**Seven-axis collaborative robot arm with gripper**

**Who needs it, and why**
- Small laboratories, colleges and light assembly benches that hand parts between people and machines, and need to reach round obstacles.
- Dealers demonstrate, install and repair it. They must be able to exchange any joint's drive with hand tools.
- 400 a year.

**What it must do**
- Reach 700 mm from the base axis with the tool pointing down.
- Carry 3.5 kg at the tool flange, with the gripper on top of that.
- Withstand a hard stop: 100 N downward at the flange.
- Turn every joint at 150°/s or more. Base and tool turn at least 300° each way.
- Return to a point within ±0.15 mm.
- Grip uneven or delicate objects up to 75 mm wide with 30 N, closing within 2 s.
- When power fails, the arm stays where it is and the gripper keeps its hold. A trapped person can be freed without driving a motor.

**Limits**
- Arm, gripper and base together: 18 kg.
- Bench area under the base, without plugs: 210 × 180 mm.
- No cable outside the arm between base and tool flange.
- Indoor use beside people: contact forces to ISO/TS 15066, no sharp edges, no grease on the bench.

**What it must fit**
- Tools: ISO 9409-1-50-4-M6.
- Our stands: five M5 screws on a 110 mm circle, 60° apart, with the gap at the back. Benches: M8 bolts.
- Our control box: 24 V DC, 200 W in ordinary work, RS-485, and a stop circuit with a release key. Its cables end in a 4-pin 20 mm power plug and a 4-pin M12 signal plug.

**The maker**
- A specialist robot maker with machining, fabrication, printing, finishing and electronics assembly. Foundries, moulders, sheet-metal shops, extruders, gear cutters and drive makers supply the rest.

---

I start with the arm stretched out level, because that pose sizes the shoulder. The flange can then lie 0.77 m from the shoulder axis. Payload and gripper are 4.3 kg, so they ask 4.3 × 9.81 × 0.77 = 32 N m. I budget 8.5 kg for links and drives beyond the shoulder, centred near 0.42 m, which adds 35 N m. The shoulder must hold about 68 N m. The same sum gives 34 N m at the elbow, and about 40 N m at the upper-arm roll with the forearm out sideways. These are estimates until an arm is weighed.

**Axes that fold past each other**

The first three axes meet in one point, so the shoulder acts like a ball joint. Upper arm and forearm are 293 and 342.5 mm long, with offsets of 52.5 and 77.5 mm at the elbow. An elbow without offsets is simpler, but the forearm then runs into the upper arm. With them, the two roll axes hang 130 mm apart, and two columns of Ø85 pass with 45 mm between. Stretched, shoulder to wrist is √(293² + 52.5²) + √(342.5² + 77.5²) = 649 mm. The wrist's 76 mm offset makes 725 mm with the tool down.

**Seven drives in three sizes**

A planetary gearhead with 3 arcminutes of play moves the tool 0.6 mm at 700 mm, which rules it out against ±0.15 mm. I take strain wave gears of 100 to 1, with a hollow frameless motor behind each. One drive size throughout would be easier to stock. But gear, roller bearing, motor and brake of the large drive weigh 1.05 kg against 0.39 kg for the small one, so two large drives in the wrist would add 1.3 kg and more than 8 N m at the shoulder. Three sizes it is:

- J1 and J2: gear size 20, 52 N m rated, 107 peak.
- J3 to J5: size 17, 31 rated, 70 peak.
- J6 and J7: size 14, 10 rated, 36 peak.

At 70% gear efficiency, lifting against 68 N m asks 68 / 70 = 0.97 N m of J2's motor, which gives 1.25. J4's needs 0.49 of its 0.5. J3's needs 0.57 of 0.5, so it can't lift for long in its worst pose. All three gears then work between rated and peak torque, and the drives limit that time by I²t and a thermistor. Full speed, 180°/s, is 3,000 rpm at the motor. Its back voltage peaks at 19 V, under the 24 V supply.

A crossed roller bearing carries each output. J1's has the worst of it: 68 N m of tilting against 91 allowed. The gear's rigid ring and the motor housing share one bore, with 0.005 mm of play a side, so the gear runs true to the motor. Spring-applied brakes of 1.6, 0.8 and 0.25 N m hold 160, 80 and 25 N m at the outputs, more than gravity asks anywhere.

Each drive is a complete cartridge, built and set on the bench, that slides into a link's mouth. Building the gears straight into the links would save some rings, but a dealer would then face loose gears and grease. Housings, covers and tubes are turned from 6061, output flanges and motor shafts from 7075. With 2,800 drives a year, I keep them round, with only drilled holes and the shafts' flats to add. A lip seal and O-rings keep the grease in.

**Smooth shells, and how they hold**

The links are hollow, curved and open mainly at their mouths. Milling can't reach inside, and die casting would need split shells with seams. So I have them cast in A356 round a sand core, with 3.5 mm walls, then machine the mouths. 68 N m makes about 3 MPa in the straight Ø95 part and 5 in the upper arm's flat strut; the wall is there for casting and stiffness.

Every cast collar fits over a round seat on the drive. A 4 mm dowel keys it, and ten M4 countersunk screws go in radially (six M3 in the wrist). J2's peak torque puts 107 / 0.0415 = 2.6 kN round the seat, 260 N a screw. Two half bands, milled from a half-round 6061 extrusion, cover the screws. J6 gets a one-piece ring, and the wrist casting is bolted to J6's output face through a hole under its printed cap.

**Wires through the middle**

The supply, the data pair and, as far as the last drive, the stop line pass from board to board through a tube that turns with each joint's output. Slip rings would allow endless turning, but nobody asks for it, and seven sets would carry up to 8 A and the data. Instead the wires lie loose between two holds and twist. At J1 360° over 175 mm is about 2,060°/m; at J7, over 126 mm, it is 2,860°/m. That is near what fine-stranded PTFE wire bears, so it needs a life test.

The stop line alone feeds the brake coils and enables the motor bridges. Pressing stop closes every brake. The box's release key feeds that line with the motor supply off, so a brake can be opened to free someone. The bus enters each drive board by an 8-way plug and leaves by a 10-way or 6-way one, so the leads can't be swapped.

**A grip that outlasts the power**

Jaws on slides come to mind first. But the fingertip stands 148 mm beyond its pivots, and a plain slide 40 mm long binds once the lever passes 40 / (2 × 0.15) = 133 mm. I use two parallelograms with 55 mm arms instead. They swing 47.8° and open the fingers to 85 mm.

One worm between two 56-tooth bronze sectors drives both, which keeps the fingers in step. Its lead angle is 4.1°, below the friction angle of about 6°, so it locks without power. Both fingers at 30 N ask 2 × 30 × 55 = 3,300 N mm. Through 56 to 1 at 40% efficiency, that is 0.15 N m, all that the geared motor is rated for. The worm's thrust, 3,300 / 28 = 118 N, goes into a set screw rather than the gearhead. At 300 rpm a full stroke takes 1.5 s.

The gripped load is soft or uneven, so the fingers are moulded TPU with slanted ribs that wrap round it. They sit in printed PA12 holders. Knuckles and links are milled from 7075, since their laps are thin.

A worm that locks also holds a trapped hand. So a 2.5 mm hex key, which fits the two M3 screws behind each finger, stands on the foot in a printed TPU clip. The clip closes all round the key, and is soft enough for a hand to pull the key up and out. One M3 screw holds the clip to the column, because the plate stays off when the arm goes on a stand.

**Building and mending it**

The J1 drive goes into the column, which is wired from below, closed by the foot and bolted to a slotted plate. Going outward, I slide each link over the wire tail, plug the tail into the next drive, push that drive into the link and screw it fast. To change a drive, the dealer opens its joint and the next one out, because the plug lies there. For J7 the gripper and the tool flange come off instead of a next joint. For J1 the foot comes off too, as that drive is plugged in from below.

In a hard stop with the arm stretched over the plate's two M8 bolts, weight and load on the plate take up 22 of the 112 N m, and the bolts share (112 − 22) / 0.033 = 2.7 kN. The two front slots are free for more.

**The brief, line by line**

- Reach: met, 725 mm.
- Payload: met for moving. Work at full stretch is limited in time; how long has to be worked out from the load cycles that the gears of J2 and J4 bear. With the forearm out sideways J3's motor is overloaded, so its heating sets a limit there, also to be worked out. In the fingers the payload lies 0.2 m further out and adds 7 N m, still below the peaks.
- Hard stop: missed. At full stretch 100 × 0.77 + 35 = 112 N m tilts J1's bearing, which may take 91, and passes J2's peak of 107. J3's bearing, good for 64, sees about 70 even with the upper arm upright and the forearm level, and 100 × 0.57 + 20 = 77 at full stretch. With the upper arm level and the forearm out sideways, the same 70 N m reaches the peak of J3's gear. J4's bearing sees 100 × 0.47 + 14 = 61 with its axis upright, too near its 64 on estimated weights. The controller can't soften a stop that shuts the brakes. With a tenth to spare for those estimates, the large drives need roller bearings for 125 N m and the medium ones for 85, and J2 and J3 need gears that bear 125 and 80 in a stop, with output screws to match, as the present ones slip at 121 and 78. All this may thicken the arm.
- Speed: met with light loads, 180°/s. Missed when lifting the full payload at full stretch, as even 150°/s takes 68 × 2.62 / 0.7 = 254 W. The 200 W of ordinary work, which the controller keeps to, allow only 200 × 0.7 / 68 = 2.06 rad/s, or 118°/s; may short lifts draw more of the box's 20.8 A? If so, 150°/s with that load is still to be tested.
- Turning: met, 360° each way at base and tool. There are no hard stops; software and a stored turn count guard the wires. Their life under that twist is still open; if it falls short, the travel can drop to the 300° asked.
- Repeatability: to be tested.
- Gripper: 85 mm and 1.5 s, met. 30 N isn't shown: it takes 0.147 of the motor's rated 0.15 N m, at an efficiency that I assume. The force has to be measured, and if it falls short, the motor must squeeze briefly at up to its 0.3 N m peak. By friction at 0.5, two fingers hold 30 N, so a 3.5 kg part needs a shape that the fingers can get under, or another tool.
- Power failure: met for the arm, by its brakes. The worm holds the grip at rest; under vibration its 2° of margin is to be tested.
- Release: met for the arm while the control box has 24 V for its key. Missed in a full outage, which needs a battery in that box for 7 × 0.2 = 1.4 A of brakes and the boards' logic; may one go in? With J2's brake open the arm would drop on the person, so the drives short their motor windings while the release key feeds the stop line, and let it sink; how fast is to be tested. Sinking still lays its weight on whoever is underneath, so a helper must first hold it up, with 68 / 0.77 = 88 N at the flange. Met for the gripper with a tool, as its worm can't be driven back and only its fingers give way: with the hex key from the column a helper undoes the two M3 screws behind a finger, ten turns each, and lifts it off. How long that takes is to be tested.
- Mass: not shown yet. The budget is 15.1 kg; my sum of the pieces comes nearer 16.4, because cast shells are heavy. That leaves 1.6 kg for errors and for the stronger bearings and gears, so the sum must be redone with those and an arm weighed.
- Bench area: met, 184 × 154 mm.
- Cables: met but for the last 17.5 mm, as the gripper's lead plugs in just behind the flange. May that short piece stay?
- Contact forces: to be tested. At 180°/s the stretched arm's flange runs at 3.14 × 0.77 = 2.4 m/s, so a speed limit beside people must first be worked out from ISO/TS 15066 and set in the controller. Collisions are sensed from motor current, without torque sensors, which is less sensitive. The links are rounded; edges of plate and knuckles are broken by hand.
- Grease: sealed in the joints, to be tested. The gripper's slots are open, so its worm gets only a thin film.
- Tool flange, stand screws, bench bolts and plugs: met, with four M6 on a 50 mm circle round a 63 mm pilot, five M5 holes on 110 mm, 60° apart with the gap at the back, 9 mm slots for M8, and 4-pin sockets of 20 mm and M12.
- 200 W: to be tested. J2 alone gives 52 × 3.14 = 163 W at rated torque and full speed, and takes 163 / 0.7 = 233 W for it, so the controller slows ordinary work to keep all drives together within 200 W.
- Drive exchange: met, with two joints opened (for J7, one joint and the tool flange), and the foot taken off for J1.

**Hard stops and trapped hands come first**

The stronger bearings, the stronger gears and output screws of J2 and J3 and the box's battery aren't in the model that follows. They must come before the arm's release, and so must the test of the slow sinking and the buyer's answers to the three questions.

design.py (build123d, millimetres) builds the pieces and their assembly, and ends with product, the parts list, where each made piece names the folder of its shop programs. Its other words: bodies: what moves as one, the first standing still; joins: how the copies of a body hold; joints: a tree, each at 0 in the pose drawn; loops: pins that close a linkage; couples: gears, screws, belts and cables; cables: drawn only; order: each copy with the way it comes from, and how far; show: about six seconds of the product at work; stands: false if it is held, hung or bolted down; mounted: what a wall, door or bench holds; yearly: how many are made in a year; spec: the ratings, loads, sizes and flows of such a product; drives: what moves each axis; tools: tool points with their payload; harnesses: wires and cables with their ends, holds and runs, cut to length. Part 1 of 4:

FILE: design.py
"""Seven-axis collaborative arm, 700 mm reach and 3.5 kg payload, with its linkage gripper and mounting plate."""
import math
from dataclasses import dataclass, replace
from functools import cache

from build123d import *
from build123d.topology.two_d import BRepBuilderAPI_MakeFace, GeomAPI_PointsToBSplineSurface, TColgp_HArray2OfPnt

# ---- Axes. Each link is drawn about its own joint at the zero pose: x forward, y left, z up.
SHOULDER_Z, UPPER_ARM, ELBOW_OFFSET = 267, 293, 52.5
FOREARM_OFFSET, FOREARM, WRIST_OFFSET, FLANGE_DROP = 77.5, 342.5, 76, 97
POSE = {1: -5.5, 2: -18, 3: 0, 4: 62, 5: 0, 6: 60, 7: -40}
TRAVEL = {1: (-360, 360), 2: (-118, 120), 3: (-360, 360), 4: (-11, 225), 5: (-360, 360), 6: (-97, 180), 7: (-360, 360)}
JOINT_SPEED, GEAR_RATIO, PAYLOAD = 180, 100, 3.5
TORQUE_CONSTANT, GEAR_EFFICIENCY = 0.075, 0.7  # N m for each A rms: 19 V between the leads at 3000 rpm
GRIP_FORCE, GRIP_TORQUE, GRIP_RPM = 30, 0.15, 300

# ---- Skin
LARGE_R, MEDIUM_R, SMALL_R = 47.5, 42.5, 37.5
WALL = 3.5
J1_AT, J2_AT, J4_AT, J5_AT, J7_AT = 153, 73, 68, -164, -70  # far edge of each band, on the link that holds the motor
J6_AT = 30
J3_AT = 201  # behind a flush band in the colour of the links
NECK_FOOT, NECK_TOP, NECK_R, SHOULDER_BACK, SHOULDER_EDGE = -96, (0, -18, -43), 42, -58, 27
NECK_OVAL = 0.15
BRIDGE_Z, STRUT_Y, COLUMN_EDGE = 110, 95, 28
STRUT_INNER, STRUT_OUTER = (18, 22), (28, 40)  # height and width of each side's crown
ELBOW_KNEE, ELBOW_NECK, ELBOW_NECK_R, ELBOW_BACK, ELBOW_EDGE = -77, (45, -19, -14), 34, -50, 26  # the knee is fuller behind, to give J3 a round mouth
CRANK_Z, CRANK_Y, CRANK_KNEE = -82, 88, -73
CRANK_INNER, CRANK_OUTER = (16, 20), (29.5, 36)
CUP_Z, CUP_EDGE, CUP_SLANT = 124, 11, 15
BLADE_ROOT, BLADE_END, BLADE_R, BLADE_BOW, WRIST_BACK = (0, -15, 141), (0, -66, 6), 39, 21, -78
BLADE_OUTER, BLADE_INNER = (17.5, 24), (11.5, 13)
WRIST_BAND, CAP_Y, CAP_SEAT, CAP_D = 14, 58, 56.5, 45
HAND_TOP, HAND_EDGE = 36.5, 12
YOKE_Y, YOKE_R, YOKE_FLAT, YOKE_SWEEP_R = 39, 32, 20, 52
YOKE_INNER, YOKE_OUTER, YOKE_HEADING, YOKE_SINK = (20, 12), (19, 15), (4, -3, 0), 0.08
KNEE_BLEND, TIGHT_BLEND, BLEND, WIDE_BLEND, BLUNT_BLEND, WAIST_BLEND = 3, 5, 7, 11, 34, 90
CROWN_R = 300  # no face of a link is quite flat
SECTION_POINTS, SECTION_PITCH, FAIRING = 40, 4, 3

# ---- Fits and fasteners. Every machine screw goes in with medium thread locker.
TRUE, SNUG, SLIP, BOND, EASY = 0.005, 0.012, 0.015, 0.025, 0.04  # play a side: pilots that centre the gear, bonded bearing seats, other pilots, glue lines and collars, loose pilots
LIGHT_PRESS, PRESS = 0.005, 0.015  # interference a side: ball bearings; cam and cable tube
DOWEL_PRESS = 0.03
SEAM, LEAD_IN = 0.4, 0.5
PITCH = {2.5: 0.45, 3: 0.5, 4: 0.7, 5: 0.8, 6: 1}
CLEARANCE = {2.5: 2.9, 3: 3.4, 4: 4.5, 5: 5.5, 6: 6.6}
HEAD = {2.5: 4.5, 3: 5.5, 4: 7, 5: 8.5, 8: 13}
COUNTERSINK, SUNK = 2.24, 0.2  # ISO 10642 head in diameters, and how deep it lies
RUN_OUT = 2  # tap drill beyond a blind thread
BOARD_T = 1.6

# ---- Joint modules. z is the axis toward the next link, 0 at the band's far edge; sizes ending in _r are radii.
BAND_T, BAND_RIB, BAND_RIB_W, BAND_SPLIT, BAND_SCREW_IN, BAND_LUG = 2.5, 9.5, 8, 0.5, 6.5, 4
LIP, SPIGOT, COVER_SPIGOT, PILOT, COLLAR_BOSS = 2, 4, 2, 1.5, 5
COLLAR_SCREW_L, KEY_D, KEY_L, KEY_SUNK = 8, 4, 8, 0.5  # a dowel at 0 degrees keys each collar
BOSS_T, WINDING_GAP, STATOR_RIM, AIR_GAP, FLAT, ENCODER_ROOM = 6, 1, 1.2, 0.6, 1, 7
# Nonius code rings of 32 and 31 pole pairs on steel backs: their field dies within 3 mm, and one lies on each side of the board, 0.4 over its chip
CODE_R, CODE_T, CODE_L, CODE_SCREW_L, TRACK_R, TRACK_GAP = 14.5, 1.5, 5, 4, 11.25, 1.4
STANDOFF_ANGLES, COVER_ANGLE, BRAKE_ANGLE, LEAD_ANGLE, CODE_SCREW_ANGLE = (-10, 135, 217), 60, 60, -35, 20
LEAD_HOLE, BOARD_HOLE, TUBE_HEAD = 6, 14, 1.5
GUARD_ANGLE, GUARD_H, GUARD_T, GUARD_W, GUARD_EYE, GUARD_TIE, GUARD_POST, GUARD_PEG = STANDOFF_ANGLES[2], 7, 2, 5, 6.5, 14, 4.5, 2
ANCHOR_ANGLE, ANCHOR_BOLT_R, ANCHOR_T, ANCHOR_BORE_R, ANCHOR_R, ANCHOR_TIE = 25, 19, 3, 4, 6, 27
GLAND_W, GLAND_H = 1.4, 0.8  # for a 1 mm O-ring: squeezed 20%, filled 70%
END_FLOAT = 0.3  # behind the rear motor bearing, which is bonded under preload


@dataclass(frozen=True)
class Joint:
    name: str
    r: float  # skin
    band: float
    collar: float  # length of a link's collar under the band
    collar_screw: float
    collar_step: int  # degrees from screw to screw
    gear: int  # strain wave size
    rated: float
    peak: float
    spline_r: float
    spline_w: float
    spline_back: float
    cup_r: float
    cup_l: float
    boss_r: float
    cup_bolt_r: float
    cup_bolt: float
    out_bolt_r: float
    bolt: float
    bolts: int
    tie_r: float
    ties: int
    tie_l: float
    race_r: float  # rollers of the output bearing
    race_w: float
    tilting: float  # moment that it may carry
    web: float
    tube_r: float
    way_r: float  # bore of the cable tube
    bearing: tuple  # number, bore radius, outer radius, width
    seal: tuple  # outer radius, width
    stator_r: float
    stator_bore_r: float
    rotor_bore_r: float
    stack: float
    winding: float
    motor_torque: float
    brake_torque: float
    brake_r: float
    brake_l: float
    standoff_r: float

    collar_r = property(lambda j: j.r - BAND_T)
    seat_r = property(lambda j: j.collar_r - WALL)
    gland_r = property(lambda j: j.cup_r + 1 + GLAND_W)
    ring_r = property(lambda j: j.tie_r + 4)
    motor_r = property(lambda j: j.seat_r - 0.5)
    cover_bolt_r = property(lambda j: (j.stator_r + j.motor_r) / 2)
    brake_bolt_r = property(lambda j: j.brake_r - 3.5)
    lead_r = property(lambda j: (j.stator_r + j.stator_bore_r) / 2)
    board_r = property(lambda j: j.standoff_r + 4)
    journal_r = property(lambda j: j.bearing[1])
    tail_r = property(lambda j: j.journal_r - 0.25)
    code_seat_r = property(lambda j: j.way_r + 1.6)
    stem_r = property(lambda j: j.way_r + 2)
    shaft_bore_r = property(lambda j: j.stem_r + 0.5)
    seal_track_r = property(lambda j: j.journal_r - BOND)
    tube_seat_r = property(lambda j: j.tube_r + 0.25)
    screw_z = property(lambda j: j.collar / 2 - j.band)
    spline_front = property(lambda j: j.spline_back + j.spline_w)
    boss_z = property(lambda j: j.spline_back + j.cup_l)
    face_z = property(lambda j: j.boss_z + j.race_w)
    front_z = property(lambda j: j.face_z + j.web)
    tie_z = property(lambda j: j.spline_back + j.tie_l - 6)
    wall_back = property(lambda j: j.spline_back - 1.5 - j.seal[1] - j.bearing[3])
    stack_front = property(lambda j: j.wall_back - WINDING_GAP - j.winding)
    stack_back = property(lambda j: j.stack_front - j.stack)
    cover_front = property(lambda j: j.stack_back - j.winding - WINDING_GAP)
    motor_back = property(lambda j: j.cover_front - COVER_SPIGOT)
    cover_back = property(lambda j: j.cover_front - j.bearing[3] - 1.5)
    brake_back = property(lambda j: j.cover_back - j.brake_l)
    board_front = property(lambda j: j.brake_back - ENCODER_ROOM)
    board_back = property(lambda j: j.board_front - BOARD_T)
    shaft_end = property(lambda j: j.board_front + TRACK_GAP + CODE_T)


# By friction alone (12.9 screws, 0.15) the cup's screws carry 132, 87 and 44 N m, and the output flange's 121, 78 and 39 N m
LARGE = Joint("Large", LARGE_R, band=42, collar=14, collar_screw=4, collar_step=30, gear=20, rated=52, peak=107, spline_r=35, spline_w=7.5, spline_back=-37, cup_r=25, cup_l=29, boss_r=16.5,
              cup_bolt_r=12, cup_bolt=5, out_bolt_r=18, bolt=4, bolts=8, tie_r=31, ties=12, tie_l=40, race_r=25, race_w=12, tilting=91, web=7, tube_r=7.5, way_r=4.5, bearing=(6804, 10, 16, 7), seal=(14, 4),
              stator_r=35, stator_bore_r=25.5, rotor_bore_r=20, stack=18, winding=4.5, motor_torque=1.25, brake_torque=1.6, brake_r=26, brake_l=15, standoff_r=31.5)
MEDIUM = Joint("Medium", MEDIUM_R, band=39, collar=13, collar_screw=4, collar_step=30, gear=17, rated=31, peak=70, spline_r=30, spline_w=6.5, spline_back=-35, cup_r=21, cup_l=28, boss_r=15,
               cup_bolt_r=10.5, cup_bolt=5, out_bolt_r=15.5, bolt=4, bolts=6, tie_r=27, ties=12, tie_l=40, race_r=21.25, race_w=12, tilting=64, web=7, tube_r=6, way_r=4, bearing=(6803, 8.5, 13, 5), seal=(11.5, 3),
               stator_r=30, stator_bore_r=21.5, rotor_bore_r=16.5, stack=10, winding=4.5, motor_torque=0.5, brake_torque=0.8, brake_r=22, brake_l=13, standoff_r=31.5)
SMALL = Joint("Small", SMALL_R, band=34, collar=9, collar_screw=3, collar_step=60, gear=14, rated=10, peak=36, spline_r=25, spline_w=6, spline_back=-32.5, cup_r=17, cup_l=24, boss_r=12.5,
              cup_bolt_r=8.75, cup_bolt=4, out_bolt_r=13, bolt=3, bolts=6, tie_r=22, ties=6, tie_l=35, race_r=17.5, race_w=10, tilting=41, web=6, tube_r=5, way_r=3, bearing=(6802, 7.5, 12, 5), seal=(10.5, 3),
              stator_r=25, stator_bore_r=17.5, rotor_bore_r=13, stack=8, winding=4, motor_torque=0.25, brake_torque=0.25, brake_r=18, brake_l=9, standoff_r=26.5)
SIZE = {1: LARGE, 2: LARGE, 3: MEDIUM, 4: MEDIUM, 5: MEDIUM, 6: SMALL, 7: SMALL}
FACE_BOLT_R, FACE_BOLT_ANGLE, WRIST_WEB, WRIST_WAY, CAP_HOLE, CAP_T = 17.5, 30, 5, 12, 42, 2.2  # link 6 is bolted on through its cap
MOUNT_W, MOUNT_T, MOUNT_H, MOUNT_REACH = 7, 1.5, 3.5, 7.5  # cable-tie mounts
BUSH_BORE, BUSH_H, BUSH_GRIP = 2.6, 5, 3  # the rubber bush that grips the bus in a wrist joint
WRIST_BAND_SCREW = 330  # this screw of the collar holds the band too

# ---- Base
PLATE_ARMS, PLATE_T, PLATE_CORNER = ((184, 126), (124, 154)), 8, 5
PLATE_SLOTS = (((59, 54), 28, 9, 0), ((83, 39), 30, 5, 90))  # middle, length, width, heading
FOOT_R, FOOT_T, FOOT_BOLT_R, FOOT_ANGLES = 63, 9, 55, (-120, -60, 0, 60, 120)
COLUMN_BORE_R, COLUMN_STEP, COLUMN_BOLT_R, COLUMN_BOLTS = 36, 54, 42, 5
VENT_D, VENT_Z, VENT_ANGLE = 3, 94, 99
PANEL_X, PANEL_Z, PANEL_W, PANEL_H, PANEL_T, PANEL_SCREWS = -41, 31, 46, 34, 13, (38, 26)
POWER_Y, POWER_THREAD, SIGNAL_Y, SIGNAL_THREAD = 7, 20, -14, 12
HEX_KEY, HEX_KEY_L, HEX_KEY_BEND = 2.5, (56, 18), 4  # frees a trapped hand: it fits the screws behind the fingers
KEY_CLIP_Z, KEY_CLIP_T, KEY_GRIP_AT = 35, 7, (6.5, 4)  # the key's axis: sideways, and out from the skin

# ---- Tool head; its flange is ISO 9409-1-50-4-M6
HEAD_L, HEAD_BORE_R, HEAD_BOLT_R, SOCKET_Z, SOCKET_THREAD = 18, 30.5, 34.2, 9.5, 12
FLANGE_Z = FLANGE_DROP + J7_AT
PILOT_R, PILOT_H, RECESS_R, RECESS_H, TOOL_BOLT_R, DOWEL = 31.5, 2, 15.75, 4, 25, 6
TOOL_BOARD_R, TOOL_SPACER = 29, 3
LOCK_NUT_D, LOCK_NUT_T = 15, 2

# ---- Gripper: z outward from the tool flange, y toward a finger, x out of the front face. Outlines are (y, z).
ADAPTER_T = 8
ADAPTER_BORE_R, LUG_Y, LUG_SIZE = 16, 29, (16, 10, 10)
BODY_TOP, BODY_WAIST, BODY_HIP, BODY_END, BODY_CORNER = 43, (49, 50), 51, 111, 13
FRAME_T, FLOOR_X, FRAME_RIM, LID_T, LID_EDGE, LID_ROOM = 18, 11.7, 3, 4.5, 4, 2.5
LID_SCREWS = ((35, 30), (43, 58), (43, 85))
SLOT_FROM, SLOT_TO, SLOT_PLAY, TIE_AT = 62, 95, 0.3, (4.5, 105)
OUTER_PIVOT, INNER_PIVOT, KNUCKLE_L, KNUCKLE_ANGLE, KNUCKLE_SHUT, KNUCKLE_OPEN = (35, 68), (20, 83), 55, 34, -6.4, 41.4
KNUCKLE_ELBOW, KNUCKLE_T, FORK_T, PIN_D, STUB_D, PIN_PLAY, HUB_R = (79, 95), 12, 23, 5, 6, 0.05, 6
TONGUE_Y, TONGUE_END, TONGUE_SCREWS = (56, 64), 154, (139, 149)
CHEEK = ((37.5, 130), (77, 130), (77, 182), (67, 182), (37.5, 146))
FIN_W, CHEEK_T, FIN_FACE, FIN_TIP, FIN_BELLY = 28, 3, 37, 262, (62, 222)
FIN_EYES, CHEEK_SCREW, FIN_WALL, FIN_RIB, FIN_PITCH, FIN_SLANT = ((42, 141), (72, 176.5)), (72, 144), 2.2, 1.5, 7, 45
FIN_HOLES_AT = (143, 153)
WHEEL_TEETH, WHEEL_T, WHEEL_SPAN, WORM_R, WORM_L = 56, 5, 5, 7, 22  # module 1
GRIP_MOTOR_R, GRIP_MOTOR_Z, GRIP_LEAD_Z, GRIP_SHAFT_L, BRACKET_END = 11, (1.5, 45.5), 17.5, 14, 66  # the motor reaches into the adapter's bore
THRUST_Z, THRUST_T, THRUST_W, THRUST_PLAY = 89.5, 5, 12, 0.05  # the wall that takes the worm's thrust
FRAME_WEB, FRAME_POCKETS = 2, ((0, 82.5, 26, 29), (28, 99, 30, 14), (22, 66, 14, 20), (39, 44, 10, 18))  # middle and size
GRIP_BOARD, GRIP_BOARD_Z, GRIP_BOARD_X, GRIP_BOARD_EAR = (62, 34), 36, 15.4, 27.5
GRIP_WINDOW, GRIP_WINDOW_UP = (48, 29), 1.5
LEAD_AT, LEAD_SLANT, LEAD_D, BOOT_D, BOOT_L, BOOT_SEAT = (-47, 46), 50, 4.5, 7, 14, 6.5

# ---- Connectors: nets from pin 1 on, and where the mouths lie on the boards
BUS_PINS, TOOL_BUS_PINS, LEAD_PINS = ("+24V", "A", "B", "+24V", "GND", "SAFE", "GND", "GND"), ("+24V", "GND", "A", "B"), ("+24V", "+24V", "GND", "GND", "A", "B")
# The bus enters every drive board by 8 ways, and leaves by 10 or 6: swapped leads, which would feed a fuse from its wrong side, don't fit
ARM_OUT_PINS, WRIST_OUT_PINS = (None, "+24V", "A", "B", "+24V", None, "GND", "SAFE", "GND", "GND"), ("A", "B", "FUSED", "SAFE", "GND", "GND")
PHASES, BRAKE_PINS = ("U", "V", "W"), ("SAFE", "BRAKE")
TOOL_PINS = ("TOOL_24V", "TOOL_24V", "GND", "GND", "TOOL_A", "TOOL_B", "OUT0", "OUT1", "IN0", "IN1", "ANALOG0", "ANALOG1")
GRIP_MOTOR_PINS = (*PHASES, "GND", "+3V3", "HALL1", "HALL2", "HALL3")
ARM_PLUGS = {"J1": (-2, 22, 0), "J2": (-23.25, 0, -90), "J3": (6.2, -22.5, 0), "J4": (26, 13, -90)}  # bus in, bus out, motor, brake: x, y, heading
WRIST_PLUGS = {"J1": (0, 21, 0), "J2": (-19.75, 0, -90), "J3": (8.4, -21, 0), "J4": (21, 10, -90)}
PLUG_PITCH, PEG_D, PEG_BACK = 2.5, 1.7, 3.2
TOOL_PLUGS, GRIP_PLUGS = {"J1": (-15, 2, 0), "J2": (2, -18, 0)}, {"J1": (-20, -1, 0), "J2": (20, 1.5, 0)}


# ======== Features
def corners(points):
    """An outline of (u, v); a third number breaks that corner."""
    out = []
    for before, p, after in zip(points[-1:] + points[:-1], points, points[1:] + points[:1]):
        if len(p) == 2:
            out.append(p)
        else:
            out += [tuple(a + (b - a) * p[2] / math.dist(p[:2], q[:2]) for a, b in zip(p[:2], q)) for q in (before, after)]
    return out


def section(points):
    """The half section (radius, z) of a round piece, to revolve about z."""
    return Face(Wire.make_polygon([(r, 0, z) for r, z in corners(points)]))


def ring(r_in, r_out, z0, z1, edge=0):
    return [(r, z, edge) if edge and r else (r, z) for r, z in ((r_in, z0), (r_out, z0), (r_out, z1), (r_in, z1))]


def polar(r, angle, z=0):
    return Vector(r * math.cos(math.radians(angle)), r * math.sin(math.radians(angle)), z)


def angles(count, start=0):
    return [start + 360 * k / count for k in range(count)]


@dataclass
class Drilled:
    """A hole: where it starts, which way it runs, and what finishes it."""
    at: Vector
    along: Vector
    d: float
    depth: float
    tapped: bool = False
    blind: bool = False
    reamed: bool = False
    counterbore: tuple = ()
    countersink: float = 0
    pitch: float = 0

    def seat(self, depth=0):
        """Where a screw stands whose head bears that far down the hole."""
        return Plane(Vector(self.at) + Vector(self.along) * depth, z_dir=-Vector(self.along)).location

    def placed(self, plane):
        return replace(self, at=plane.from_local_coords(self.at), along=plane.from_local_coords(self.along) - plane.origin)

    def thread(self):
        return {"male": False, "d": self.d, "pitch": self.pitch or PITCH[self.d], "from": Vector(self.at), "to": Vector(self.at) + Vector(self.along) * self.depth}


def bolt_circle(r, turns, z0, z1, d, **finish):
    return [Drilled(polar(r, a, z0), Vector(0, 0, math.copysign(1, z1 - z0)), d, abs(z1 - z0), **finish) for a in turns]


def radial(r, turns, z, depth, d, **finish):
    return [Drilled(polar(r, a, z), polar(-1, a), d, depth, **finish) for a in turns]


def sink(d):
    return COUNTERSINK * d + 2 * SUNK


def drill(holes, place=Location()):
    """Cuts these holes in the part that is being built."""
    tools = []
    for h in holes:
        r, mouth = h.d / 2, [(h.d / 2, 0)]
        if h.counterbore:
            mouth = [(h.counterbore[0] / 2, 0), (h.counterbore[0] / 2, -h.counterbore[1]), (r, -h.counterbore[1])]
        if h.countersink:
            mouth = [(h.countersink / 2, 0), (r, r - h.countersink / 2)]
        end = [(r, -h.depth), (0, -h.depth)]
        if h.tapped and h.blind:
            core = r - PITCH[h.d] / 2
            end = [(r, -h.depth), (core, -h.depth), (core, -h.depth - RUN_OUT), (0, -h.depth - RUN_OUT - core * math.tan(math.radians(20)))]
        tools.append(place * h.seat() * Solid.revolve(section([(0, 0), *mouth, *end]), 360, Axis.Z))
    add(tools, mode=Mode.SUBTRACT)


def round_piece(profile, holes=()):
    with BuildPart() as piece:
        revolve(section(profile), Axis.Z)
        if holes:
            drill(holes)
    return piece.part


# ======== Sculpted bodies. A form is a function: how far a point lies outside it.
def dot(a, b):
    return a[0] * b[0] + a[1] * b[1] + a[2] * b[2]


def moved(p, way, by):
    return p[0] + way[0] * by, p[1] + way[1] * by, p[2] + way[2] * by


def eased(t):
    return t * t * (3 - 2 * t)


def neck(start, end, r_start, r_end, oval=0):
    """A round, tapering limb with ball ends; oval flattens its far end along y."""
    run = moved(end, start, -1)

    def form(p):
        t = min(max(dot(moved(p, start, -1), run) / dot(run, run), 0), 1)
        x, y, z = moved(p, moved(start, run, t), -1)
        return math.hypot(x, y * (1 + oval * eased(t)), z) - r_start - (r_end - r_start) * eased(t)
    return form


def barrel(end, axis, r, edge, face=None):
    """A cylinder that is closed at one end, with a rounded edge; face is that end's normal if it slants."""
    def form(p):
        q = moved(p, end, -1)
        out = math.hypot(*moved(q, axis, -dot(q, axis)))
        u, h = out - r + edge, dot(q, face or axis) + edge + min(out, r) ** 2 / (2 * CROWN_R)
        return math.hypot(max(u, 0), max(h, 0)) + min(max(u, h), 0) - edge
    return form


def strut(start, end, r_start, r_end, right, left, bow=0):
    """A flat limb with round ends, crowned toward -y (right) and +y (left), and bowed toward -y."""
    run = Vector(end) - Vector(start)
    across = run.cross(Vector(0, 1, 0)).normalized()
    length, along, side, across = run.length, tuple(run.normalized()), tuple(across.cross(run).normalized()), tuple(across)

    def form(p):
        q = moved(p, start, -1)
        s = dot(q, along) / length
        t = min(max(s, 0), 1)
        h = (dot(q, side) + 4 * bow * s * (1 - s)) / math.hypot(1, 4 * bow * (1 - 2 * s) / length)
        high, wide = left if h > 0 else right
        high -= min(dot(q, across) ** 2 / (2 * CROWN_R), high / 2)
        u = max(math.hypot((s - t) * length, dot(q, across)) - r_start - (r_end - r_start) * t + wide, 0)
        k = math.hypot(u / wide, h / high)
        return k * (k - 1) / math.hypot(u / wide ** 2, h / high ** 2) if k else -high
    return form


def normal(form, p, here):
    slope = [here - form(moved(p, way, -0.01)) for way in ((1, 0, 0), (0, 1, 0), (0, 0, 1))]
    return moved((0, 0, 0), slope, 1 / (math.hypot(*slope) or 1))


def bridge(start, end, r_start, r_end):
    """A round limb that runs toward +y from a ball end, and meets a strut squarely."""
    def form(p):
        t = min(max((p[1] - start[1]) / (end[1] - start[1]), 0), 1)
        x, _, z = moved(p, moved(start, moved(end, start, -1), eased(t)), -1)
        return math.hypot(x, min(p[1] - start[1], 0), z) - r_start - (r_end - r_start) * eased(t) if t < 1 else math.inf
    return form


def blended(first, *others, blunt=BLUNT_BLEND):
    """The first form, joined to each (form, radius) by a fillet of that radius in a square corner, which grows to blunt in a flat one."""
    def form(p):
        d, n = first(p), None
        for other, radius in others:
            e = other(p)
            if e > max(d, 0) + blunt:
                continue
            n, m = n or normal(first, p, d), normal(other, p, e)
            c = min(max(dot(n, m), -0.999), 0.9999)
            r = radius * (1 + c) + (blunt - 2 * radius) * max(c, 0) ** 3
            a, b = r - d, r - e
            if a > b * c and b > a * c:
                d = r - math.sqrt((a * a + b * b - 2 * a * b * c) / (1 - c * c))
                n = moved(moved((0, 0, 0), n, a - b * c), m, b - a * c)
                n = moved((0, 0, 0), n, 1 / math.hypot(*n))
            elif e < d:
                d, n = e, m
        return d
    return form


def stations(rows, across):
    """Section planes at even steps through rows of (centre, heading); between unlike headings they fan about the bend."""
    places = [(Vector(rows[0][0]), Vector(rows[0][1]).normalized())]
    for centre, heading in rows[1:]:
        (a, n), b, m = places[-1], Vector(centre), Vector(heading).normalized()
        turn = n.get_angle(m)
        if turn < 0.01:
            steps = round((b - a).length / SECTION_PITCH)
            places += [(a + (b - a) * (k / steps), n) for k in range(1, steps + 1)]
            continue
        inward, bend = (m - n * n.dot(m)).normalized(), Axis((0, 0, 0), n.cross(m))
        pivot = a + inward * ((b - a).dot(m) / inward.dot(m))
        first, last = a - pivot, (b - pivot).rotate(bend, -turn)
        steps = round(math.hypot(math.radians(turn) * (first + last).length / 2, (last - first).length) / SECTION_PITCH)
        places += [(pivot + (first + (last - first) * (k / steps)).rotate(bend, turn * k / steps), n.rotate(bend, turn * k / steps)) for k in range(1, steps + 1)]
    for _ in range(3):  # ease into and out of each bend
        between = []
        for (a, l), (b, m), (c, n) in zip(places, places[1:], places[2:]):
            centre, heading = (a + b * 2 + c) / 4, l + m * 2 + n
            between.append((centre + heading * ((a.dot(l) + 2 * b.dot(m) + c.dot(n) - centre.dot(heading)) / heading.dot(heading)), heading.normalized()))
        places[1:-1] = between
    planes, across = [], Vector(across)
    for centre, heading in places:
        across = (across - heading * across.dot(heading)).normalized()
        planes.append(Plane(centre, across, heading))
    return planes


def outline(form, plane, depth):
    """Points round the curve in which a plane cuts a form, depth under its surface."""
    centre, x, y = tuple(plane.origin), tuple(plane.x_dir), tuple(plane.y_dir)

    def reach(u, v):
        way, r = moved(moved((0, 0, 0), x, u / math.hypot(u, v)), y, v / math.hypot(u, v)), 1
        for _ in range(40):
            step = -form(moved(centre, way, r)) - depth
            r += min(step, 2 * SECTION_PITCH)
            if abs(step) < 0.002:
                break
        return moved(centre, way, r)

    ends = [reach(*way) for way in ((0, 1), (0, -1))]
    centre = moved(ends[0], moved(ends[1], ends[0], -1), 0.5)
    wide, high = math.dist(reach(1, 0), reach(-1, 0)), math.dist(*ends)
    turns = [2 * math.pi * k / SECTION_POINTS for k in range(SECTION_POINTS)]
    return [Vector(reach(wide * math.cos(t), high * math.sin(t))) for t in turns]


def lofted(sections):
    """A loft through rings of points, faired along its length."""
    for pull in (0.25, -0.25) * FAIRING:
        sections[1:-1] = [[q + (p + r - q * 2) * pull for p, q, r in zip(*rings)] for rings in zip(sections, sections[1:], sections[2:])]
    grid, fit = TColgp_HArray2OfPnt(1, SECTION_POINTS, 1, len(sections)), GeomAPI_PointsToBSplineSurface()
    for along, points in enumerate(sections, 1):
        for around, p in enumerate(points, 1):
            grid.SetValue(around, along, p.to_pnt())
    fit.Interpolate(grid, True)
    wall = Face(BRepBuilderAPI_MakeFace(fit.Surface(), 1e-7).Face())
    return Solid(Shell([wall, *(Face(Wire([rim])) for rim in wall.edges() if rim.is_closed)]))


UP, DOWN, LEFT, RIGHT, FORWARD = (0, 0, 1), (0, 0, -1), (0, 1, 0), (0, -1, 0), (1, 0, 0)
WRIST_MOUTH = J6_AT - SMALL.band + SMALL.collar + SEAM


def link_form(n):
    """The outside of link n, and the rows along which it is lofted."""
    if n == 1:
        mouth = J1_AT - SHOULDER_Z
        stem = blended(neck((0, 0, 2 * mouth), (0, 0, NECK_FOOT), LARGE_R, LARGE_R), (neck((0, 0, NECK_FOOT), NECK_TOP, LARGE_R, NECK_R, NECK_OVAL), KNEE_BLEND))
        form = blended(stem, (barrel((0, SHOULDER_BACK, 0), RIGHT, LARGE_R, SHOULDER_EDGE), TIGHT_BLEND), blunt=WAIST_BLEND)
        return form, [((0, 0, mouth), UP), ((0, -14, -53), UP), ((0, J2_AT - LARGE.band, 0), LEFT)]
    if n == 2:
        form = blended(strut((0, STRUT_Y, 0), (0, STRUT_Y, BRIDGE_Z), LARGE_R, LARGE_R, STRUT_INNER, STRUT_OUTER),
                       (bridge((0, 0, 0), (0, STRUT_Y, 0), LARGE_R, LARGE_R), TIGHT_BLEND),
                       (bridge((0, 0, BRIDGE_Z), (0, STRUT_Y, BRIDGE_Z), MEDIUM_R, LARGE_R), BLEND),
                       (barrel((0, 0, BRIDGE_Z - MEDIUM_R), DOWN, MEDIUM_R, COLUMN_EDGE), BLEND))
        return form, [((0, J2_AT, 0), LEFT), ((0, 100, 55), UP), ((0, 66, BRIDGE_Z), RIGHT), ((0, 51, BRIDGE_Z), RIGHT), ((0, 0, J3_AT - MEDIUM.band), UP)]
    if n == 3:
        mouth = J3_AT - UPPER_ARM
        stem = blended(neck((0, 0, 2 * mouth), (0, 0, ELBOW_KNEE), MEDIUM_R, MEDIUM_R), (neck((0, 0, ELBOW_KNEE), ELBOW_NECK, MEDIUM_R, ELBOW_NECK_R, NECK_OVAL), KNEE_BLEND))
        form = blended(stem, (barrel((ELBOW_OFFSET, ELBOW_BACK, 0), RIGHT, MEDIUM_R, ELBOW_EDGE), TIGHT_BLEND), blunt=WAIST_BLEND)
        return form, [((0, 0, mouth), UP), ((24, -8, -44), (0.55, 0, 0.84)), ((ELBOW_OFFSET, J4_AT - MEDIUM.band, 0), LEFT)]
    if n == 4:
        crank, knee = (FOREARM_OFFSET, CRANK_Y, CRANK_Z), (FOREARM_OFFSET, 0, CRANK_KNEE)
        form = blended(strut((0, CRANK_Y, 0), crank, MEDIUM_R, MEDIUM_R, CRANK_INNER, CRANK_OUTER),
                       (bridge((0, 0, 0), (0, CRANK_Y, 0), MEDIUM_R, MEDIUM_R), TIGHT_BLEND),
                       (bridge(knee, crank, MEDIUM_R, MEDIUM_R), WIDE_BLEND),
                       (neck(knee, (FOREARM_OFFSET, 0, J5_AT), MEDIUM_R, MEDIUM_R), TIGHT_BLEND))
        return form, [((0, J4_AT, 0), LEFT), ((35, 94, -37), (FOREARM_OFFSET, 0, CRANK_Z)), ((FOREARM_OFFSET, 52, -79), RIGHT), ((FOREARM_OFFSET, 0, J5_AT + MEDIUM.band), DOWN)]
    if n == 5:
        slant = math.radians(CUP_SLANT)
        form = blended(strut(BLADE_ROOT, BLADE_END, BLADE_R, SMALL_R, BLADE_OUTER, BLADE_INNER, BLADE_BOW),
                       (barrel((0, 0, CUP_Z), DOWN, MEDIUM_R, CUP_EDGE, (0, math.sin(slant), -math.cos(slant))), WIDE_BLEND),
                       (barrel((0, WRIST_BACK, 0), RIGHT, SMALL_R, CUP_EDGE, (0, -math.cos(slant), -math.sin(slant))), TIGHT_BLEND))
        return form, [((0, 0, FOREARM + J5_AT), DOWN), ((0, -10, 145), (0, -0.35, -1)), ((0, -48, 114), (0, -1, -1)), ((0, -68, 72), (0, -0.3, -1)), ((0, -72, 46), DOWN),
                      ((0, -49, 0), LEFT), ((0, WRIST_MOUTH - SEAM - WRIST_BAND, 0), LEFT)]
    yoke = strut((0, YOKE_Y, 0), (WRIST_OFFSET, YOKE_Y, 0), SMALL_R, YOKE_R, YOKE_INNER, YOKE_OUTER)
    straight = blended(yoke, (bridge((0, -SMALL_R, 0), (0, YOKE_Y, 0), SMALL_R, SMALL_R), KNEE_BLEND))
    top, bottom = barrel((WRIST_OFFSET, 0, HAND_TOP), UP, SMALL_R, HAND_EDGE), barrel((WRIST_OFFSET, 0, J7_AT + SMALL.band + 1), DOWN, SMALL_R, BLEND)

    def swept(p):  # beyond the cap it turns in toward the last barrel
        return straight((p[0], p[1] + max(p[0] - YOKE_FLAT, 0) ** 2 / (2 * YOKE_SWEEP_R), p[2]))

    def sunk(p):  # and flares into it, to end under its skin
        return max(top(p), bottom(p)) + YOKE_SINK * (1 + max(swept(p), 0))
    return blended(swept, (sunk, WIDE_BLEND)), [((0, WRIST_MOUTH, 0), LEFT), ((38.4, 30, 0), FORWARD), ((52, 21, 0), YOKE_HEADING), ((64, 12, 0), YOKE_HEADING)]


@cache
def skin(n, depth=0):
    """Link n as one lofted solid, from mouth to mouth: its outside, or the room depth under it."""
    form, rows = link_form(n)
    planes = stations(rows, {4: (-CRANK_Z, 0, FOREARM_OFFSET), 6: UP}.get(n, FORWARD))
    if depth:
        planes[0], planes[-1] = planes[0].offset(-LEAD_IN), planes[-1].offset(LEAD_IN)
    return lofted([outline(form, plane, depth) for plane in planes])


# ======== Links
# Where each joint module lies: on the link that holds its motor, and on the link that it turns.
MOTOR_SIDE = {1: Plane((0, 0, J1_AT), LEFT, UP), 2: Plane((0, J2_AT, 0), DOWN, LEFT), 3: Plane((0, 0, J3_AT), LEFT, UP),
              4: Plane((ELBOW_OFFSET, J4_AT, 0), (-1, 0, -1), LEFT), 5: Plane((FOREARM_OFFSET, 0, J5_AT), LEFT, DOWN),
              6: Plane((0, J6_AT, 0), UP, LEFT), 7: Plane((WRIST_OFFSET, 0, J7_AT), (-1, 0, 0), DOWN)}
OUTPUT_SIDE = {1: Plane((0, 0, J1_AT - SHOULDER_Z), FORWARD, UP), 2: MOTOR_SIDE[2], 3: Plane((0, 0, J3_AT - UPPER_ARM), FORWARD, UP),
               4: Plane((0, J4_AT, 0), (FOREARM_OFFSET, 0, CRANK_Z), LEFT), 5: Plane((0, 0, FOREARM + J5_AT), LEFT, DOWN), 6: Plane((0, J6_AT, 0), FORWARD, LEFT), 7: Plane((0, 0, -FLANGE_Z), RIGHT, UP)}


def mouths(n):
    """The collars of link n: joint size, its plane, and z of the shoulder and of the collar's end."""
    near, far = SIZE[n], SIZE[n + 1]
    end = far.collar - far.band
    both = [(near, OUTPUT_SIDE[n], 0, -near.collar), (far, MOTOR_SIDE[n + 1], end - (WRIST_BAND if n == 5 else far.collar), end)]
    return both[1:] if n == 6 else both


def collar_profile(j, shoulder, end):
    inward = math.copysign(1, shoulder - end)
    return [(j.seat_r, end, LEAD_IN), (j.collar_r, end, LEAD_IN), (j.collar_r, shoulder + inward * COLLAR_BOSS), (j.seat_r, shoulder + inward * (COLLAR_BOSS - WALL))]


def collar_angles(j):
    """No screw lies at 0 or 180 degrees, where a link stands in the driver's way."""
    return [a for a in range(30, 360, j.collar_step) if a != 180]


def collar_holes(j, shoulder, end):
    holes = radial(j.collar_r, collar_angles(j), end + math.copysign(j.collar / 2, shoulder - end), WALL + 1, CLEARANCE[j.collar_screw], countersink=sink(j.collar_screw))
    under_wrist_band = abs(shoulder - end) > j.collar
    return [replace(h, countersink=0) if under_wrist_band and a == WRIST_BAND_SCREW else h for a, h in zip(collar_angles(j), holes)]


KEY_SLOT = KEY_D + 2 * SLIP


def key_depth(j):
    return (j.collar + KEY_D) / 2 + 0.5


def cut_collar(j, plane, shoulder, end):
    """Cuts a collar's screw holes and the slot for its key in the part that is being built."""
    drill(collar_holes(j, shoulder, end), plane.location)
    add(Solid.make_box(2 * WALL, KEY_SLOT, 2 * key_depth(j)).moved(plane.location * Pos(j.seat_r - WALL / 2, -KEY_SLOT / 2, end - key_depth(j))), mode=Mode.SUBTRACT)


def make_link(n):
    with BuildPart() as link:
        add(skin(n))
        add(skin(n, WALL), mode=Mode.SUBTRACT)
        for j, plane, shoulder, end in mouths(n):
            revolve(plane * section(collar_profile(j, shoulder, end)), Axis(plane.origin, plane.z_dir))
            cut_collar(j, plane, shoulder, end)
    return link.part


def hand_barrel(depth=0):
    """The barrel of link 6 that holds the last motor."""
    r, top, mouth = SMALL_R - depth, HAND_TOP - depth, J7_AT + SMALL.band
    with BuildPart() as body:
        with BuildSketch(Plane.XZ.shift_origin((WRIST_OFFSET, 0, 0))) as half:
            with BuildLine():
                crown = RadiusArc((0, top), (r, top - r ** 2 / (2 * CROWN_R)), CROWN_R)
                Polyline(crown @ 1, (r, mouth), (0, mouth), crown @ 0)
            make_face()
            fillet(half.vertices().sort_by_distance((r, top))[0], HAND_EDGE - depth)
        revolve(axis=Axis((WRIST_OFFSET, 0, 0), UP))
    return body.part


WRIST_SEAT, WRIST_WEB_TOP, WRIST_CUP_R = 1 - SMALL.collar, SMALL.front_z + WRIST_WEB, SMALL_R - 1.5


def wrist_holes():
    return bolt_circle(FACE_BOLT_R, angles(6, FACE_BOLT_ANGLE), SMALL.front_z, WRIST_WEB_TOP, CLEARANCE[3])


def wrist_way():
    """The way for the wires past the output flange."""
    with BuildPart() as way:
        with BuildSketch(OUTPUT_SIDE[6].offset(1)):
            with Locations((SMALL_R / 2 - 1, 0)):
                SlotCenterToCenter(SMALL_R - 2, WRIST_WAY)
            Circle(WRIST_WAY)
        extrude(amount=WRIST_WEB_TOP - 0.5)
    return way.part


def make_wrist_link():
    plane, mouth = OUTPUT_SIDE[6], WRIST_MOUTH - J6_AT
    axis = Axis(plane.origin, plane.z_dir)
    with BuildPart() as link:
        add(skin(6))
        add(hand_barrel())
        add(skin(6, WALL), mode=Mode.SUBTRACT)
        add(hand_barrel(WALL), mode=Mode.SUBTRACT)
        revolve(plane * section(ring(0, WRIST_CUP_R, mouth + 1, WRIST_WEB_TOP)), axis)  # cup for the output flange
        revolve(plane * section([(0, mouth), (SMALL.collar_r, mouth), (SMALL.collar_r, WRIST_SEAT), (SMALL.seat_r, WRIST_SEAT, LEAD_IN),
                                 (SMALL.seat_r, SMALL.front_z), (0, SMALL.front_z)]), axis, mode=Mode.SUBTRACT)
        add(wrist_way(), mode=Mode.SUBTRACT)
        revolve(plane * section(ring(0, CAP_HOLE / 2, WRIST_WEB_TOP + 1, CAP_Y)), axis, mode=Mode.SUBTRACT)
        revolve(plane * section(ring(0, SMALL_R, CAP_SEAT - J6_AT, CAP_Y)), axis, mode=Mode.SUBTRACT)
        drill(wrist_holes(), plane.location)
        for j, plane, shoulder, end in mouths(6):
            revolve(plane * section(collar_profile(j, shoulder, end)), Axis(plane.origin, plane.z_dir))
            cut_collar(j, plane, shoulder, end)
    return link.part


def make_wrist_cap():
    r, catch = CAP_HOLE / 2 - 0.1, WALL - 0.4
    with BuildPart() as cap:
        revolve(section([(r - 1.1, -1), (r - 1.9, 0), (r, 0), (r, -catch), (r + 0.42, -catch), (r + 0.42, -catch - 0.4), (r - 0.2, -catch - 2.5), (r - 1.1, -catch - 2.5)]), Axis.Z)
        with PolarLocations(r, 6):  # leaves six snap arms
            Box(8, 12, 20, mode=Mode.SUBTRACT)
        revolve(section(ring(0, CAP_D / 2, 0, CAP_T)), Axis.Z)
        fillet(cap.edges().sort_by(Axis.Z)[-1], 1)
    return cap.part


def band_profile(j):
    rib_r, back, front = j.r - BAND_RIB, -(j.band + BAND_RIB_W) / 2, -(j.band - BAND_RIB_W) / 2
    return [(j.collar_r, -j.band), (j.r, -j.band), (j.r, -SEAM), (j.collar_r + 0.5, -SEAM), (j.collar_r + 0.5, front), (rib_r, front), (rib_r, back), (j.collar_r, back)]


def band_holes(j):
    y, reach, back = j.r - BAND_SCREW_IN, j.r / 2 + 7, Vector(-1, 0, 0)
    return [Drilled(Vector(reach, y, -j.band / 2), back, CLEARANCE[2.5], reach, counterbore=(5, reach - BAND_LUG)),
            Drilled(Vector(BAND_SPLIT / 2, -y, -j.band / 2), -back, 2.5, 7, tapped=True, blind=True)]


def make_band(j):
    """Half a band. Two screws draw two halves onto the collar of the link that holds the motor."""
    with BuildPart() as half:
        revolve(section(band_profile(j)), Axis.Z)
        split(bisect_by=Plane.YZ.offset(BAND_SPLIT / 2))
        drill(band_holes(j))
    return half.part


WRIST_BAND_PROFILE = ring(SMALL.collar_r + EASY, SMALL_R, 0, WRIST_BAND, 0.3)
WRIST_BAND_HOLE = radial(SMALL_R, [WRIST_BAND_SCREW], WRIST_BAND - SMALL.collar / 2, BAND_T + 1, CLEARANCE[3], countersink=sink(3))


def make_wrist_band():
    return round_piece(WRIST_BAND_PROFILE, WRIST_BAND_HOLE)


# ======== Joint modules: made pieces
def output_flange_profile(j):
    lip_r, skirt_r, head_r, head_z = j.collar_r - 0.5, j.ring_r + 0.5, j.tube_r + 1.4, j.front_z - TUBE_HEAD
    return [(skirt_r, -j.collar - LIP, 0.3), (lip_r, -j.collar - LIP, 0.3), (lip_r, -j.collar), (j.seat_r - BOND, -j.collar), (j.seat_r - BOND, 0),
            (j.seat_r - 1, j.face_z), (j.seat_r - 1 - j.web, j.front_z), (head_r, j.front_z, 0.3), (head_r, head_z), (j.tube_seat_r, head_z, 0.3), (j.tube_seat_r, j.face_z, 0.3),
            (j.race_r, j.face_z), (j.race_r, j.face_z - 1, 0.3), (skirt_r, j.face_z - 1)]


def seat_holes(j, z, depth):
    """For the screws and the key of the collar that lies on this seat."""
    return radial(j.seat_r, collar_angles(j), z, depth, j.collar_screw, tapped=True) + radial(j.seat_r, [0], z, depth, KEY_D - DOWEL_PRESS, reamed=True)


def anchor_holes(j):
    return bolt_circle(ANCHOR_BOLT_R, angles(2, ANCHOR_ANGLE), j.front_z, j.face_z, 3, tapped=True)


def output_flange_holes(j):
    return (bolt_circle(j.out_bolt_r, angles(j.bolts), j.front_z, j.face_z, CLEARANCE[j.bolt], counterbore=(HEAD[j.bolt] + 0.5, j.bolt + 0.2))
            + (bolt_circle(FACE_BOLT_R, angles(6, FACE_BOLT_ANGLE), j.front_z, j.face_z - 1, 3, tapped=True) if j is SMALL else anchor_holes(j))
            + seat_holes(j, -j.collar / 2, j.seat_r - j.ring_r))


def make_output_flange(j):
    return round_piece(output_flange_profile(j), output_flange_holes(j))


def gear_housing_profile(j):
    lip_r, lip_z, back, floor = j.collar_r - 0.5, j.collar - j.band, j.spline_back - SPIGOT, j.boss_z - PILOT - GLAND_H
    return [(j.spline_r, back, LEAD_IN), (j.seat_r - BOND, back, LEAD_IN), (j.seat_r - BOND, lip_z), (lip_r, lip_z), (lip_r, lip_z + LIP, 0.3), (j.ring_r, lip_z + LIP),
            (j.ring_r, j.boss_z, 0.3), (j.gland_r, j.boss_z, 0.3), (j.gland_r, floor), (j.cup_r + 1, floor), (j.cup_r + 1, j.spline_front + GLAND_H), (j.gland_r, j.spline_front + GLAND_H),
            (j.gland_r, j.spline_front), (j.spline_r, j.spline_front)]


def gear_housing_holes(j):
    return bolt_circle(j.tie_r, angles(j.ties), j.boss_z, j.spline_front, CLEARANCE[3]) + seat_holes(j, j.screw_z, j.seat_r - j.spline_r + 0.5)


def make_gear_housing(j):
    return round_piece(gear_housing_profile(j), gear_housing_holes(j))


def motor_housing_profile(j):
    step, seat_r, shoulder = j.spline_back - SPIGOT - 0.3, j.bearing[2] - LIGHT_PRESS, j.wall_back + j.bearing[3]
    return [(j.stator_r + BOND, j.motor_back, LEAD_IN), (j.motor_r, j.motor_back, LEAD_IN), (j.motor_r, step), (j.spline_r - TRUE, step), (j.spline_r - TRUE, j.spline_back, LEAD_IN),
            (j.gland_r, j.spline_back), (j.gland_r, j.spline_back - GLAND_H), (j.seal[0], j.spline_back - GLAND_H, 0.3),
            (j.seal[0], shoulder), (seat_r, shoulder), (seat_r, j.wall_back, 0.3),
            (j.stator_r - STATOR_RIM, j.wall_back), (j.stator_r - STATOR_RIM, j.stack_front), (j.stator_r + BOND, j.stack_front)]


def motor_housing_holes(j):
    return (bolt_circle(j.tie_r, angles(j.ties), j.spline_back, j.wall_back, 3, tapped=True)
            + bolt_circle(j.cover_bolt_r, angles(3, COVER_ANGLE), j.motor_back, j.motor_back + 8.5, 2.5, tapped=True, blind=True))


def make_motor_housing(j):
    return round_piece(motor_housing_profile(j), motor_housing_holes(j))


def motor_cover_profile(j):
    seat_r, shoulder = j.bearing[2] + SNUG, j.cover_front - j.bearing[3] - END_FLOAT
    return [(seat_r - 1.5, j.cover_back, 0.3), (j.motor_r, j.cover_back, LEAD_IN), (j.motor_r, j.motor_back, 0.3), (j.stator_r, j.motor_back), (j.stator_r, j.cover_front, 0.3),
            (seat_r, j.cover_front, 0.3), (seat_r, shoulder), (seat_r - 1.5, shoulder)]


def motor_cover_holes(j):
    return (bolt_circle(j.cover_bolt_r, angles(3, COVER_ANGLE), j.cover_back, j.cover_front, CLEARANCE[2.5])
            + bolt_circle(j.standoff_r, STANDOFF_ANGLES, j.cover_back, j.cover_front, 2.5, tapped=True)
            + bolt_circle(j.brake_bolt_r, angles(3, BRAKE_ANGLE), j.cover_back, j.cover_front, 2.5, tapped=True)
            + bolt_circle(j.lead_r, [LEAD_ANGLE], j.cover_back, j.cover_front, LEAD_HOLE))


def make_motor_cover(j):
    return round_piece(motor_cover_profile(j), motor_cover_holes(j))


def motor_shaft_profile(j):
    """The lip seal's track keeps its hard coat; it lies under the journal's size, so that the front bearing passes over it."""
    bore_r, journal_r, shoulder_r, seat_r, nose = j.shaft_bore_r, j.journal_r + LIGHT_PRESS, j.journal_r + 1.2, j.rotor_bore_r - BOND, j.spline_back + 0.5
    journal_end = j.wall_back + j.bearing[3]
    return [(bore_r, j.shaft_end), (j.tail_r - SLIP, j.shaft_end, 0.3), (j.tail_r - SLIP, j.cover_back), (journal_r, j.cover_back), (journal_r, j.cover_front), (shoulder_r, j.cover_front),
            (shoulder_r, j.stack_back - 2), (seat_r, j.stack_back - 2, LEAD_IN), (seat_r, j.stack_front + 2), (seat_r + 1.5, j.stack_front + 2), (seat_r + 1.5, j.stack_front + 4),
            (shoulder_r, j.stack_front + 4), (shoulder_r, j.wall_back), (journal_r, j.wall_back), (journal_r, journal_end), (j.seal_track_r, journal_end + LEAD_IN),
            (j.seal_track_r, nose), (j.tail_r + PRESS, nose), (j.tail_r + PRESS, j.spline_front, 0.3), (bore_r, j.spline_front)]


def flat_r(j):
    return j.journal_r - BOND - FLAT


def shaft_flats(j):
    """Two flats at each end drive the cam and the brake hub: (end of the shaft, root)."""
    return (j.spline_front, j.spline_back + 0.5), (j.shaft_end, j.cover_back)


def make_motor_shaft(j):
    with BuildPart() as shaft:
        revolve(section(motor_shaft_profile(j)), Axis.Z)
        for end, root in shaft_flats(j):
            with Locations((0, 0, (end + root) / 2)), PolarLocations(flat_r(j) + FLAT, 2):
                Box(2 * FLAT, 2 * j.journal_r, abs(end - root), mode=Mode.SUBTRACT)
    return shaft.part


def cable_tube_profile(j):
    """Its head stops in the output flange; a shoulder behind the board sets the output ring's gap. It slides through the pilot bearing, whose bore is wetted with retaining compound."""
    shoulder, journal_r, seat_r, head_r, head_z = j.board_back - TRACK_GAP, j.tube_r - SNUG, j.tube_seat_r + PRESS, j.tube_r + 1.2, j.front_z - TUBE_HEAD
    stem_r = min(j.stem_r, j.tube_r - EASY)
    return [(j.way_r, shoulder - CODE_L, 0.3), (j.code_seat_r - SLIP, shoulder - CODE_L, 0.3), (j.code_seat_r - SLIP, shoulder), (stem_r, shoulder), (stem_r, j.spline_front + 0.4),
            (journal_r, j.spline_front + 1), (journal_r, j.face_z), (seat_r, j.face_z + 0.5), (seat_r, head_z), (head_r, head_z), (head_r, j.front_z), (j.way_r, j.front_z, TUBE_HEAD)]


def make_cable_tube(j):
    return round_piece(cable_tube_profile(j))

def make_cable_anchor():
    """Carries the bus on along the axis of a joint that turns a full turn each way. The wires are tied to its tongue."""
    top = ANCHOR_TIE + 3.5
    with BuildPart() as anchor:
        revolve(section([(0, 0), (ANCHOR_R + 3, 0), (ANCHOR_R + 3, ANCHOR_T), (ANCHOR_R, 2 * ANCHOR_T), (ANCHOR_R, top - 1.5), (ANCHOR_R + 1, top - 1.5), (ANCHOR_R + 1, top), (0, top)]), Axis.Z)
        with BuildSketch(Plane.XY.offset(ANCHOR_TIE - 4)):
            Circle(2 * ANCHOR_R)
            Rectangle(2 * ANCHOR_R, GUARD_W, align=(Align.MIN, Align.CENTER), mode=Mode.SUBTRACT)
        extrude(amount=ANCHOR_TIE, mode=Mode.SUBTRACT)
        with BuildSketch():
            SlotCenterToCenter(2 * ANCHOR_BOLT_R, 8)
            with PolarLocations(ANCHOR_BOLT_R, 2):
                Circle(CLEARANCE[3] / 2, mode=Mode.SUBTRACT)
        extrude(amount=ANCHOR_T)
        revolve(section([(0, 0), (ANCHOR_BORE_R + 2, 0), (ANCHOR_BORE_R, 4), (ANCHOR_BORE_R, top), (0, top)]), Axis.Z, mode=Mode.SUBTRACT)
    return anchor.part


def make_cable_guard(j):
    """Stands on the back of the board, under one of its screws. Its eye keeps the bus off the turning tube, and the wires are tied to its arm."""
    post = j.standoff_r - GUARD_POST
    with BuildPart() as guard:
        extrude(section([(0, GUARD_H), (post - 1.5, GUARD_H, 1.5), (post - 1.5, 0), (j.standoff_r + 3, 0), (j.standoff_r + 3, GUARD_T), (post + 1.5, GUARD_T),
                         (post + 1.5, GUARD_H + GUARD_T, 1.5), (0, GUARD_H + GUARD_T)]), amount=GUARD_W / 2, both=True)
        with BuildSketch(Plane.XY.offset(GUARD_H)):
            Circle(GUARD_EYE)
        extrude(amount=GUARD_T)
        Hole(GUARD_EYE / 2)
        fillet(guard.edges(Select.LAST).filter_by(GeomType.CIRCLE), 0.9)
        with BuildSketch():  # the screw's hole, and the gap through which the wires enter the eye
            with Locations((j.standoff_r, 0)):
                Circle(CLEARANCE[2.5] / 2)
            Rectangle(2 * GUARD_EYE, GUARD_T, align=(Align.MAX, Align.CENTER))
        extrude(amount=GUARD_H + GUARD_T, mode=Mode.SUBTRACT)
        with BuildSketch():  # peg in the board
            with Locations((post, 0)):
                Circle(GUARD_PEG / 2 - 0.15)
        extrude(amount=-BOARD_T)
    return guard.part


def drive_plugs(j):
    return WRIST_PLUGS if j is SMALL else ARM_PLUGS


def out_pins(j):
    return WRIST_OUT_PINS if j is SMALL else ARM_OUT_PINS


def peg_spots(mouth, pins):
    """Where the two pegs of a Nano-Fit header with so many pins in a row enter its board."""
    x, y, facing = mouth
    return [Vector(x, y) - polar(PEG_BACK, facing) + polar(side * PLUG_PITCH * (pins - 1) / 2, facing + 90) for side in (1, -1)]


def make_drive_board(j, pegs=True):
    headers = {"J1": 4, "J2": len(out_pins(j)) // 2, **({"J3": 3} if j is SMALL else {})}
    with BuildPart() as board:
        with BuildSketch():
            Circle(j.board_r)
            Circle(BOARD_HOLE / 2, mode=Mode.SUBTRACT)
            with Locations([polar(j.standoff_r, a) for a in STANDOFF_ANGLES]):
                Circle(2.7 / 2, mode=Mode.SUBTRACT)
            with Locations(polar(j.standoff_r - GUARD_POST, GUARD_ANGLE)):
                Circle(GUARD_PEG / 2, mode=Mode.SUBTRACT)
            with Locations(polar(j.standoff_r + 5, LEAD_ANGLE)):  # notch for the motor's leads
                SlotCenterToCenter(17, 7, rotation=LEAD_ANGLE, mode=Mode.SUBTRACT)
            if pegs:
                with Locations([spot for ref, pins in headers.items() for spot in peg_spots(drive_plugs(j)[ref], pins)]):
                    Circle(PEG_D / 2, mode=Mode.SUBTRACT)
        extrude(amount=BOARD_T)
    return board.part


# ======== Joint modules: bought units. Rigid rings and ball bearings have catalogue sizes; short cups, roller bearings, motors and brakes are ordered to size
def double_d(j, z):
    """The bore that fits the motor shaft's flats."""
    with BuildSketch(Plane.XY.offset(z)) as bore:
        Circle(j.tail_r)
        Rectangle(2 * (j.journal_r - FLAT), 2 * j.journal_r, mode=Mode.INTERSECT)
    return bore.sketch


def make_circular_spline(j):
    return round_piece(ring(j.cup_r + 0.6, j.spline_r - TRUE, j.spline_back, j.spline_front, 0.4), bolt_circle(j.tie_r, angles(j.ties), j.spline_front, j.spline_back, CLEARANCE[3]))


def cup_holes(j):
    return bolt_circle(j.cup_bolt_r, angles(j.bolts, 180 / j.bolts), j.boss_z - BOSS_T, j.boss_z, CLEARANCE[j.cup_bolt])


def make_flexspline(j):  # drawn round and without teeth
    back, floor = j.spline_back + 0.5, j.boss_z - 3
    return round_piece([(j.tube_r + 0.3, j.boss_z), (j.boss_r, j.boss_z), (j.boss_r, floor), (j.cup_r, floor), (j.cup_r, j.spline_front), (j.cup_r + 0.4, j.spline_front), (j.cup_r + 0.4, back),
                        (j.cup_r - 0.5, back), (j.cup_r - 0.5, floor - 0.6), (j.boss_r, floor - 0.6), (j.boss_r, j.boss_z - BOSS_T), (j.tube_r + 0.3, j.boss_z - BOSS_T)], cup_holes(j))


def pilot_bearing(j):
    """The sealed 6700-series bearing between cable tube and cam: number, bore radius, outer radius, width."""
    return {7.5: (6702, 7.5, 10.5, 4), 6: (6701, 6, 9, 4), 5: (6700, 5, 7.5, 4)}[j.tube_r]


def make_wave_generator(j):
    back, seat, hub_r, bore_r = j.spline_back + 0.5, j.spline_front + 1, pilot_bearing(j)[2] - LIGHT_PRESS, j.journal_r - FLAT - 0.1
    with BuildPart() as cam:
        revolve(section([(bore_r, back), (j.cup_r - 0.6, back, 0.3), (j.cup_r - 0.6, j.spline_front, 0.3), (hub_r + 2.5, j.spline_front), (hub_r + 2.5, seat + 4),
                         (hub_r, seat + 4), (hub_r, seat), (bore_r, seat)]), Axis.Z)
        extrude(double_d(j, back), amount=j.spline_w, mode=Mode.SUBTRACT)
    return cam.part


def make_roller_outer_ring(j):  # without rollers and lip seal
    front, pilot_r = j.face_z - 1.5, j.gland_r - TRUE
    return round_piece([(j.race_r + 0.1, j.boss_z - PILOT), (pilot_r, j.boss_z - PILOT, 0.2), (pilot_r, j.boss_z), (j.ring_r, j.boss_z, 0.3), (j.ring_r, front, 0.5), (j.race_r + 0.1, front)],
                       bolt_circle(j.tie_r, angles(j.ties), front, j.boss_z, CLEARANCE[3], counterbore=(6, front - j.tie_z)))


def roller_ring_threads(j):
    return (bolt_circle(j.out_bolt_r, angles(j.bolts), j.face_z, j.face_z - 8.5, j.bolt, tapped=True)
            + bolt_circle(j.cup_bolt_r, angles(j.bolts, 180 / j.bolts), j.boss_z, j.boss_z + 7.5, j.cup_bolt, tapped=True))
